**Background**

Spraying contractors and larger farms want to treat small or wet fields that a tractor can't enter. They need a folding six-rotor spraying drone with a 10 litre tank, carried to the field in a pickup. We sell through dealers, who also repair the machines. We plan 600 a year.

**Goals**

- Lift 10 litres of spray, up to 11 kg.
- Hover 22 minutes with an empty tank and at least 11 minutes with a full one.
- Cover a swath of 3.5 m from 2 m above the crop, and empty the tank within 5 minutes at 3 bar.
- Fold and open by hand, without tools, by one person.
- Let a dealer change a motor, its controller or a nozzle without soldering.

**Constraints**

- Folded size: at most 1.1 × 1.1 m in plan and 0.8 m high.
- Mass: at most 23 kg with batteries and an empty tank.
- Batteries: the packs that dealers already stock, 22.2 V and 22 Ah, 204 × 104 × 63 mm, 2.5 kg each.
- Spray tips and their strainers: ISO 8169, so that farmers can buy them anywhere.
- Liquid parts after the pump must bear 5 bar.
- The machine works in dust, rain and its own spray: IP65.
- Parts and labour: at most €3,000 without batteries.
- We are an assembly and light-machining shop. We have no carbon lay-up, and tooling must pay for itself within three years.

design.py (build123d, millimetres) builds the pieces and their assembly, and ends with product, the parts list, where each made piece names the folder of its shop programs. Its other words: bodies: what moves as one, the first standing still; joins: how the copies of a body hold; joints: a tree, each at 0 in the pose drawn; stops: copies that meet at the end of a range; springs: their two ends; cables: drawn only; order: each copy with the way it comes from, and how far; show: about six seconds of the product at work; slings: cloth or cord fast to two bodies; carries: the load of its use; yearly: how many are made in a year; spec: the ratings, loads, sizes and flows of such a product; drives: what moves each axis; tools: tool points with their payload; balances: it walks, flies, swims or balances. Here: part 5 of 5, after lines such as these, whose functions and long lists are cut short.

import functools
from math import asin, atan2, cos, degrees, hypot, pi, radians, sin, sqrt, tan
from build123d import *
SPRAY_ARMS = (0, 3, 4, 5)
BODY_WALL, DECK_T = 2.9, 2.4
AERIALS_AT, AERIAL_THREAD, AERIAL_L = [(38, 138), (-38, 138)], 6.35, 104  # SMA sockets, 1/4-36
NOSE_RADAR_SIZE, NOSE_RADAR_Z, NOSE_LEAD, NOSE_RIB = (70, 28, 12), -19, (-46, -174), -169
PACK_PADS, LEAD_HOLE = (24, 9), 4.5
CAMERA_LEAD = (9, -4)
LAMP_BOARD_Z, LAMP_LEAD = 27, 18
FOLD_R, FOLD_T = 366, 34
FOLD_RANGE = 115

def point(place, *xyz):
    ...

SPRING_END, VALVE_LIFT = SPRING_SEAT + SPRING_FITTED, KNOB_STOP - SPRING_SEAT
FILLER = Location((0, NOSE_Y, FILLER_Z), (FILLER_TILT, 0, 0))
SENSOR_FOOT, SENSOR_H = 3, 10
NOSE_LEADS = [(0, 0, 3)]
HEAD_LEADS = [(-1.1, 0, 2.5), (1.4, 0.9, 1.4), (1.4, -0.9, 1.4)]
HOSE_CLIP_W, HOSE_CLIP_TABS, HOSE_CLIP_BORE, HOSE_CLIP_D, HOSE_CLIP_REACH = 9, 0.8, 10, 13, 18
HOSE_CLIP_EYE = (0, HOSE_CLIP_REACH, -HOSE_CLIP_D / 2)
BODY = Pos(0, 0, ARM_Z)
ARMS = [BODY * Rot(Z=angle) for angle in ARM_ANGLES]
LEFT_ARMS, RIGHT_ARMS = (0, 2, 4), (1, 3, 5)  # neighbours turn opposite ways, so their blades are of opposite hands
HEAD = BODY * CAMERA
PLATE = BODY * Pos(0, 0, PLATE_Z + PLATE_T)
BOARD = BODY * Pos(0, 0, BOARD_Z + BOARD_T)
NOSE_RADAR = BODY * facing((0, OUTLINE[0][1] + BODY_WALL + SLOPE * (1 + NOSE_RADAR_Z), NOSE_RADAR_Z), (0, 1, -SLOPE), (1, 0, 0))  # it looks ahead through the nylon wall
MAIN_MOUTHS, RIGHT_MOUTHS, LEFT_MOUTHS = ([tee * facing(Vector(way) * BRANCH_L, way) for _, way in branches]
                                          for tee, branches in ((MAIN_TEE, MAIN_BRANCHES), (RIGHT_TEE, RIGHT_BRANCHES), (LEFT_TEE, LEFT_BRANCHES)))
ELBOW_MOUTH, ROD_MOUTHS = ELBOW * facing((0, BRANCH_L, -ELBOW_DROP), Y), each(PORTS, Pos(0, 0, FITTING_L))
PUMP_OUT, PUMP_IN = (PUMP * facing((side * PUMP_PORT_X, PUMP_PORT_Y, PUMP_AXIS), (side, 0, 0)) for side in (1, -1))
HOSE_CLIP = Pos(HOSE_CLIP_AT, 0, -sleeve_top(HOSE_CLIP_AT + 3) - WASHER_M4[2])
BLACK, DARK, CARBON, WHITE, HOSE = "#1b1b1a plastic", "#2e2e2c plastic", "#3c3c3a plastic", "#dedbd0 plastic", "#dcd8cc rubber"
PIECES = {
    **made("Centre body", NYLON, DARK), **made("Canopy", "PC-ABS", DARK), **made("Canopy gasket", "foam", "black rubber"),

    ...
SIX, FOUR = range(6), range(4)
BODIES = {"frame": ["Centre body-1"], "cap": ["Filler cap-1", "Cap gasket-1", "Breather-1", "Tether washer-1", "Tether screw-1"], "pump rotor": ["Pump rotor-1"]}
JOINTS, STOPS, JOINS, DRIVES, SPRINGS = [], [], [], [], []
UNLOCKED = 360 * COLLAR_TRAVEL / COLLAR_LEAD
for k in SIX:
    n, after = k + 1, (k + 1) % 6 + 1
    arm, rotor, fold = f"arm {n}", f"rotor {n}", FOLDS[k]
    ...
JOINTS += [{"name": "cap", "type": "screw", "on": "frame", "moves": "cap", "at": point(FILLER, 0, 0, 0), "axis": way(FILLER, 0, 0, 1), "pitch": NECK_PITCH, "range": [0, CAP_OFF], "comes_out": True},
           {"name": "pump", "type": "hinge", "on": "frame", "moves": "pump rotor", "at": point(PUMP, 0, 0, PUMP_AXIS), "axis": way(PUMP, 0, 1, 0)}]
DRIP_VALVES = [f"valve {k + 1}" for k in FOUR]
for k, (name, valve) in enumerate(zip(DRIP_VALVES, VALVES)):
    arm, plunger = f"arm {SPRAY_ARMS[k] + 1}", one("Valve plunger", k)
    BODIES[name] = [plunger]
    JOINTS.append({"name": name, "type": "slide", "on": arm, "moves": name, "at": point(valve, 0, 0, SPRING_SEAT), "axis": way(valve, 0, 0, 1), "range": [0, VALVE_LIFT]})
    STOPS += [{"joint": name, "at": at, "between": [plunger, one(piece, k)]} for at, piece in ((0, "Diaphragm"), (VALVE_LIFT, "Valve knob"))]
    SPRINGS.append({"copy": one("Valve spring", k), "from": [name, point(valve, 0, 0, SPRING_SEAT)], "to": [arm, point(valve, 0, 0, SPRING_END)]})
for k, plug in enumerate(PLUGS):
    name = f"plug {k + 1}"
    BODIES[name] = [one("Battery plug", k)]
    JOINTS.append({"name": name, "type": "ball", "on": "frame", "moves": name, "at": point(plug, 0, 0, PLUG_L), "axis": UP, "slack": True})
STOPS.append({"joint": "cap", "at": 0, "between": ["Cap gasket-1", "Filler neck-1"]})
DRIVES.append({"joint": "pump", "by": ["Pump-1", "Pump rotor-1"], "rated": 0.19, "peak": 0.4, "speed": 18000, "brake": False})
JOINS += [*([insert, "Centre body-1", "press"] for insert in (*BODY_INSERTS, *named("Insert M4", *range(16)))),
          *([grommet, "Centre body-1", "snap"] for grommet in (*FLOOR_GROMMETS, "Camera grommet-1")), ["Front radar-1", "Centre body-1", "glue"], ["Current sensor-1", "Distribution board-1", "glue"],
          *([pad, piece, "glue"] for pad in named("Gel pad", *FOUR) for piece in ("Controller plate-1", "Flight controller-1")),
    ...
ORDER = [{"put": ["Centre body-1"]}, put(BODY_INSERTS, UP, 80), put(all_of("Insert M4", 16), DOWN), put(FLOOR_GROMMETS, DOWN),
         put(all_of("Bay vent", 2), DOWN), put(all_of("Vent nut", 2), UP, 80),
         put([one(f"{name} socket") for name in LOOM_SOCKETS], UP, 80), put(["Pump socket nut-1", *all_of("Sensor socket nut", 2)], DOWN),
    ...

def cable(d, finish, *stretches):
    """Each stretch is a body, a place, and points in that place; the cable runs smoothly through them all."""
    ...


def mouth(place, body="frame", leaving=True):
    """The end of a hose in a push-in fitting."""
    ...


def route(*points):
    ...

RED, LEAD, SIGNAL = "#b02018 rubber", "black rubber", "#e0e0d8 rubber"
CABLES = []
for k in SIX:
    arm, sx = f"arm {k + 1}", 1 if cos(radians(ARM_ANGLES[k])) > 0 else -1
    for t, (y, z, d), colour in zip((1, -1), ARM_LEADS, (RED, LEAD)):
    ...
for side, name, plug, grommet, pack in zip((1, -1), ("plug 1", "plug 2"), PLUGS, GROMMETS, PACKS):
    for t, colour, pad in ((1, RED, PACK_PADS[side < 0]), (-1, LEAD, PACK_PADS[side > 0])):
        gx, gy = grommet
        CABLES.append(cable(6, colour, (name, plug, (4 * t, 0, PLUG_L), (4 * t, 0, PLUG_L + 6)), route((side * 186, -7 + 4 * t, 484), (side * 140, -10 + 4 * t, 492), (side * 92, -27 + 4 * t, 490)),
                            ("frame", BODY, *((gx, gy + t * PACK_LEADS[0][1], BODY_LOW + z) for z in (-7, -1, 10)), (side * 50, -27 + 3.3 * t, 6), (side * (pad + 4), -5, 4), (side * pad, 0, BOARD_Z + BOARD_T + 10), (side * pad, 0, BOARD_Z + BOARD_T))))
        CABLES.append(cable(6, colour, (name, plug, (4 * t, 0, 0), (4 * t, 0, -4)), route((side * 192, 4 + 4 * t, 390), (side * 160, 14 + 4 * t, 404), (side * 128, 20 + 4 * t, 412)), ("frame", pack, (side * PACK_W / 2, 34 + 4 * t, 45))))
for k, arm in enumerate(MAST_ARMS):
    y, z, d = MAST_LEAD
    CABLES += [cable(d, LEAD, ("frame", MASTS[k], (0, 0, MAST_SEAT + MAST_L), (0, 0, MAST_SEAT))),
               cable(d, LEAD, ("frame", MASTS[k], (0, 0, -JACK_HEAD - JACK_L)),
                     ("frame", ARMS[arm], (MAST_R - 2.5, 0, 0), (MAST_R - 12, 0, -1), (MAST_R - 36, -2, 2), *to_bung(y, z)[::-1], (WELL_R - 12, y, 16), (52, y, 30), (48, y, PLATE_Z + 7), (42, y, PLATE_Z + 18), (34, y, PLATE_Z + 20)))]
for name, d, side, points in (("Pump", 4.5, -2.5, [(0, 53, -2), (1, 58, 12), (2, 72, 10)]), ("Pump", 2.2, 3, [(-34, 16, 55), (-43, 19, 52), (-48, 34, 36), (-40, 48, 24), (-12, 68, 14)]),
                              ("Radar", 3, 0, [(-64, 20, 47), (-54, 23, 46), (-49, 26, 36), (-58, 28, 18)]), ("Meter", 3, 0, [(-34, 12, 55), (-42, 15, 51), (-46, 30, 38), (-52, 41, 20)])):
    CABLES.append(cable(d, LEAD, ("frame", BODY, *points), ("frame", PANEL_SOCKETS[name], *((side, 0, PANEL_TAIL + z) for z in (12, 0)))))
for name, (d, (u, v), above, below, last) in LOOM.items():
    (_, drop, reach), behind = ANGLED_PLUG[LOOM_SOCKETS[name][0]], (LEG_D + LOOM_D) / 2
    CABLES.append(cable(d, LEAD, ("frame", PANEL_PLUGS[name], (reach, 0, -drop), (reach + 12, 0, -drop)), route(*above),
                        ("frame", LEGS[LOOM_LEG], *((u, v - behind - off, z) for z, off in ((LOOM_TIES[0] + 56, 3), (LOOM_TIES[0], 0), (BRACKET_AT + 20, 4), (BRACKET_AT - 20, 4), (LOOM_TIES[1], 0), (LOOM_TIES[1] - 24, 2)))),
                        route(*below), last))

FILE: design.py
CABLES += [cable(4, RED, ("frame", BODY, (0, -53, -2), (4, -50, 14), (36, 0, 24), (48, 38, 34), (42, 50, 48), (25, 50, 48))),
           cable(2.5, SIGNAL, ("frame", PLATE, (-25, 44, 7), (-38, 42, 8), (-43, 28, 16), (-41, 12, 17), (-34, 8, 17))),
           cable(2.5, RED, ("frame", PLATE, (-25, 54, 7), (-46, 52, 7), (-56, 38, 7), (-57, 18, 7), (-64, 12, 7))),
           cable(2.5, LEAD, ("frame", PLATE, (-34, -3, 15), (-64, -3, 7))), cable(2.5, LEAD, ("frame", PLATE, (34, 3, 14), (63, 3, 12))),
           cable(2.5, RED, ("frame", PLATE, (25, 44, 7), (44, 40, 10), (54, 22, 10), (63, 18, 10))),
           cable(2.2, SIGNAL, ("frame", BOARD, (PACK_PADS[0] + 3, 8, SENSOR_H), (PACK_PADS[0] + 5, 9, 22), (44, 8, 48)), ("frame", PLATE, (47, 7, 0), (43, 6, 10), (34, 6, 12))),
           cable(NOSE_LEADS[0][2], LEAD, ("frame", NOSE_RADAR, (-NOSE_RADAR_SIZE[0] / 2, 6, 7)), ("frame", BODY, *((*NOSE_LEAD, z) for z in (-8, 0, 12)), (-38, -162, 38), (-34, -130, 44)),
                 ("frame", PLATE, (-44, -84, 6), (-55, -40, 7), (-56, -20, 7), (-64, -14, 7))),
           cable(2, LEAD, ("frame", BODY, *((*AERIALS_AT[0], z) for z in (9 - DECK_T / 2, 28)), (46, 128, 42)), ("frame", PLATE, (84, 76, 6), (112, 42, 9), (115, 22, 10), (105, 16, 10))),
           cable(2, LEAD, ("frame", BODY, *((*AERIALS_AT[1], z) for z in (9 - DECK_T / 2, 28)), (-28, 134, 42)), ("frame", PLATE, (30, 112, 7), (88, 78, 9), (118, 38, 9), (119, 6, 10), (105, -4, 10))),
           cable(2.5, LEAD, ("frame", PLATE, (63, -18, 10), (54, -24, 10), (52, -60, 7), (30, -110, 4), (12, -160, 0), (8, -177, -4), (8, -179.5, -18)),
                 ("frame", HEAD, *((CAMERA_LEAD[0] + HEAD_LEADS[0][0], CAMERA_LEAD[1], z) for z in (-4.5, 2, 7)), (9, -12, 18), (9, -17, 28), (5, -7, 36))),
           *(cable(1.4, colour, ("frame", PLATE, (25, 56, 7 + t), (48, 48, 19 + t), (54, 0, 22 + t), (52, -60, 14 + t), (33, -110, 7 + t), (15, -160, 2 + t), (12 + t / 2, -177 - t / 2, t - 3), (10.6, -179 + t, -18)),
                   ("frame", HEAD, *((CAMERA_LEAD[0] + HEAD_LEADS[1][0], CAMERA_LEAD[1] + t, z) for z in (-4.5, 2, 7)), *((LAMP_LEAD, 1.6 * t, LAMP_BOARD_Z - z) for z in (6, 0)))) for t, colour in ((HEAD_LEADS[1][1], RED), (HEAD_LEADS[2][1], LEAD)))]


def arm_hose(k, start, *climb):
    """An 8 x 5 polyurethane tube, pushed into a fitting at each end and carried by its clip."""
    arm = SPRAY_ARMS[k]
    x, y, z = point(HOSE_CLIP, *HOSE_CLIP_EYE)
    clipped = [(FOLD_R + x + u, y, z) for u in (-HOSE_CLIP_W, 0, HOSE_CLIP_W)]
    return cable(8, HOSE, start, route(*climb), ("frame", ARMS[arm], (236, 0.2 * y, -74), (256, 0.5 * y, -44), *clipped, (FOLD_R, y, -34)),
                 (f"arm {arm + 1}", ARMS[arm], (450, 0.5 * y, -35), (570, 0, -33)), mouth(ROD_MOUTHS[k], f"arm {arm + 1}", False))


CABLES += [arm_hose(0, mouth(RIGHT_MOUTHS[0]), (260, 6, 190), (258, 0, 240), (250, 0, 330)),
           arm_hose(1, mouth(LEFT_MOUTHS[0]), (-260, 6, 190), (-258, 0, 240), (-250, 0, 330)),
           arm_hose(2, mouth(LEFT_MOUTHS[1]), (-128, 4, 114), (-112, -36, 116), (-126, -126, 124), (-152, -206, 172), (-146, -240, 240), (-134, -226, 340)),
           arm_hose(3, mouth(RIGHT_MOUTHS[1]), (140, -16, 120), (72, -130, 126), (96, -204, 164), (116, -230, 230), (124, -222, 340))]

FOLDED = {**{f"blade {n}{letter}": angle for n in range(1, 7) for letter, angle in (("a", 90), ("b", -90))}, **{f"collar {n}": UNLOCKED for n in range(1, 7)}}
product = {
    "name": "Six-rotor crop sprayer",
    "yearly": 600,
    "pieces": PIECES,
    "bodies": BODIES,
    "joins": JOINS,
    "joints": JOINTS,
    "stops": STOPS,
    "springs": SPRINGS,
    "drives": DRIVES,
    "balances": True,
    "tools": [{"on": "Tank-1", "at": [0, 19, 266], "payload_kg": 11}],
    "carries": [{"on": ["Tank-1"], "newtons": 108}],
    "slings": [["Tether-1", "frame", "cap"]],
    # Rails. 44.4 V (50.4 V full): two fused 6S packs in series, through the XT90-S plugs and 8 AWG leads to the distribution board. Hover takes 46 A empty and 83 A full.
    #   A Hall sensor on the plus lead reports the current, and the flight controller holds it to 180 A for seconds: 1.65 times the full weight. One motor may take its peak, not all six.
    #   A diode clamps the rail from 57 V and holds it under 83 V; all that hangs on it bears 100 V.
    #   Each motor: XT60 socket, two 12 AWG leads and the flight controller's signal lead through its arm to the drive's plug in the 80 A controller; the phase plug and three 14 AWG leads.
    #   Pump, 1.3 A: fused XT60 socket, a twin lead to the M12 socket, and a four-core cable. Its driver takes a speed signal from the flight controller, which meters by the flow meter; without the signal it stands.
    #   Power module, 0.9 A: fused XT60 socket and a twin lead.
    # 12 V, 2 A from the power module: receiver, camera, lamp board, and the bus hub, which feeds the front radar and, through its M8 socket, the height radar by their CAN leads.
    # 5 V, 3 A from the power module: flight controller, which feeds the current sensor, the flow meter (through its M8 socket) and both antennas (through the masts' plugs).
    # The receiver is the only radio: it sends and listens in turn, on the better of its two whips under the tail, 0.6 wavelengths apart. If the link is lost, the pump stops and the machine flies home.
    # There are no brakes, encoders or stop button: the radio disarms the motors and the pump, and either battery plug opens the series circuit.
    "cables": CABLES,
    "order": ORDER,
    "show": [{"move": {**{f"rotor {k + 1}": 1440 if k in LEFT_ARMS else -1440 for k in SIX}, "pump": 1440, **dict.fromkeys(DRIP_VALVES, VALVE_LIFT)}, "seconds": 3, "steady": True},
             {"move": {**dict.fromkeys(DRIP_VALVES, 0), **FOLDED}, "seconds": 1.2},
             {"move": {f"fold {n}": FOLD_RANGE for n in range(1, 7)}, "seconds": 1.5},
             {"move": {f"fold {n}": 0 for n in range(1, 7)}, "seconds": 1.2},
             {"move": dict.fromkeys(FOLDED, 0), "seconds": 1}],
    "spec": {"grams": 17900, "volts": 50.4, "watts": 3700, "ip": 65, "run_hours": 0.37,
             # The tank is vented and bears only its own head of liquid; the pump's bypass valve limits the delivery to 5 bar
             "loads": [{"in": "Tank-1", "bar": 0.03}, {"in": "Spray rod-1", "bar": 5}, {"in": "Nozzle body-1", "bar": 5}],
             "flows": [{"of": "water", "bar": 0.03, "in": point(FILLER, 0, 0, 10), "out": point(PUMP_IN, 0, 0, -5), "bore": 6},
                       {"of": "water", "bar": 5, "in": point(PUMP_OUT, 0, 0, -5), "out": point(LEFT_MOUTHS[0], 0, 0, -5), "bore": 4}]},
}
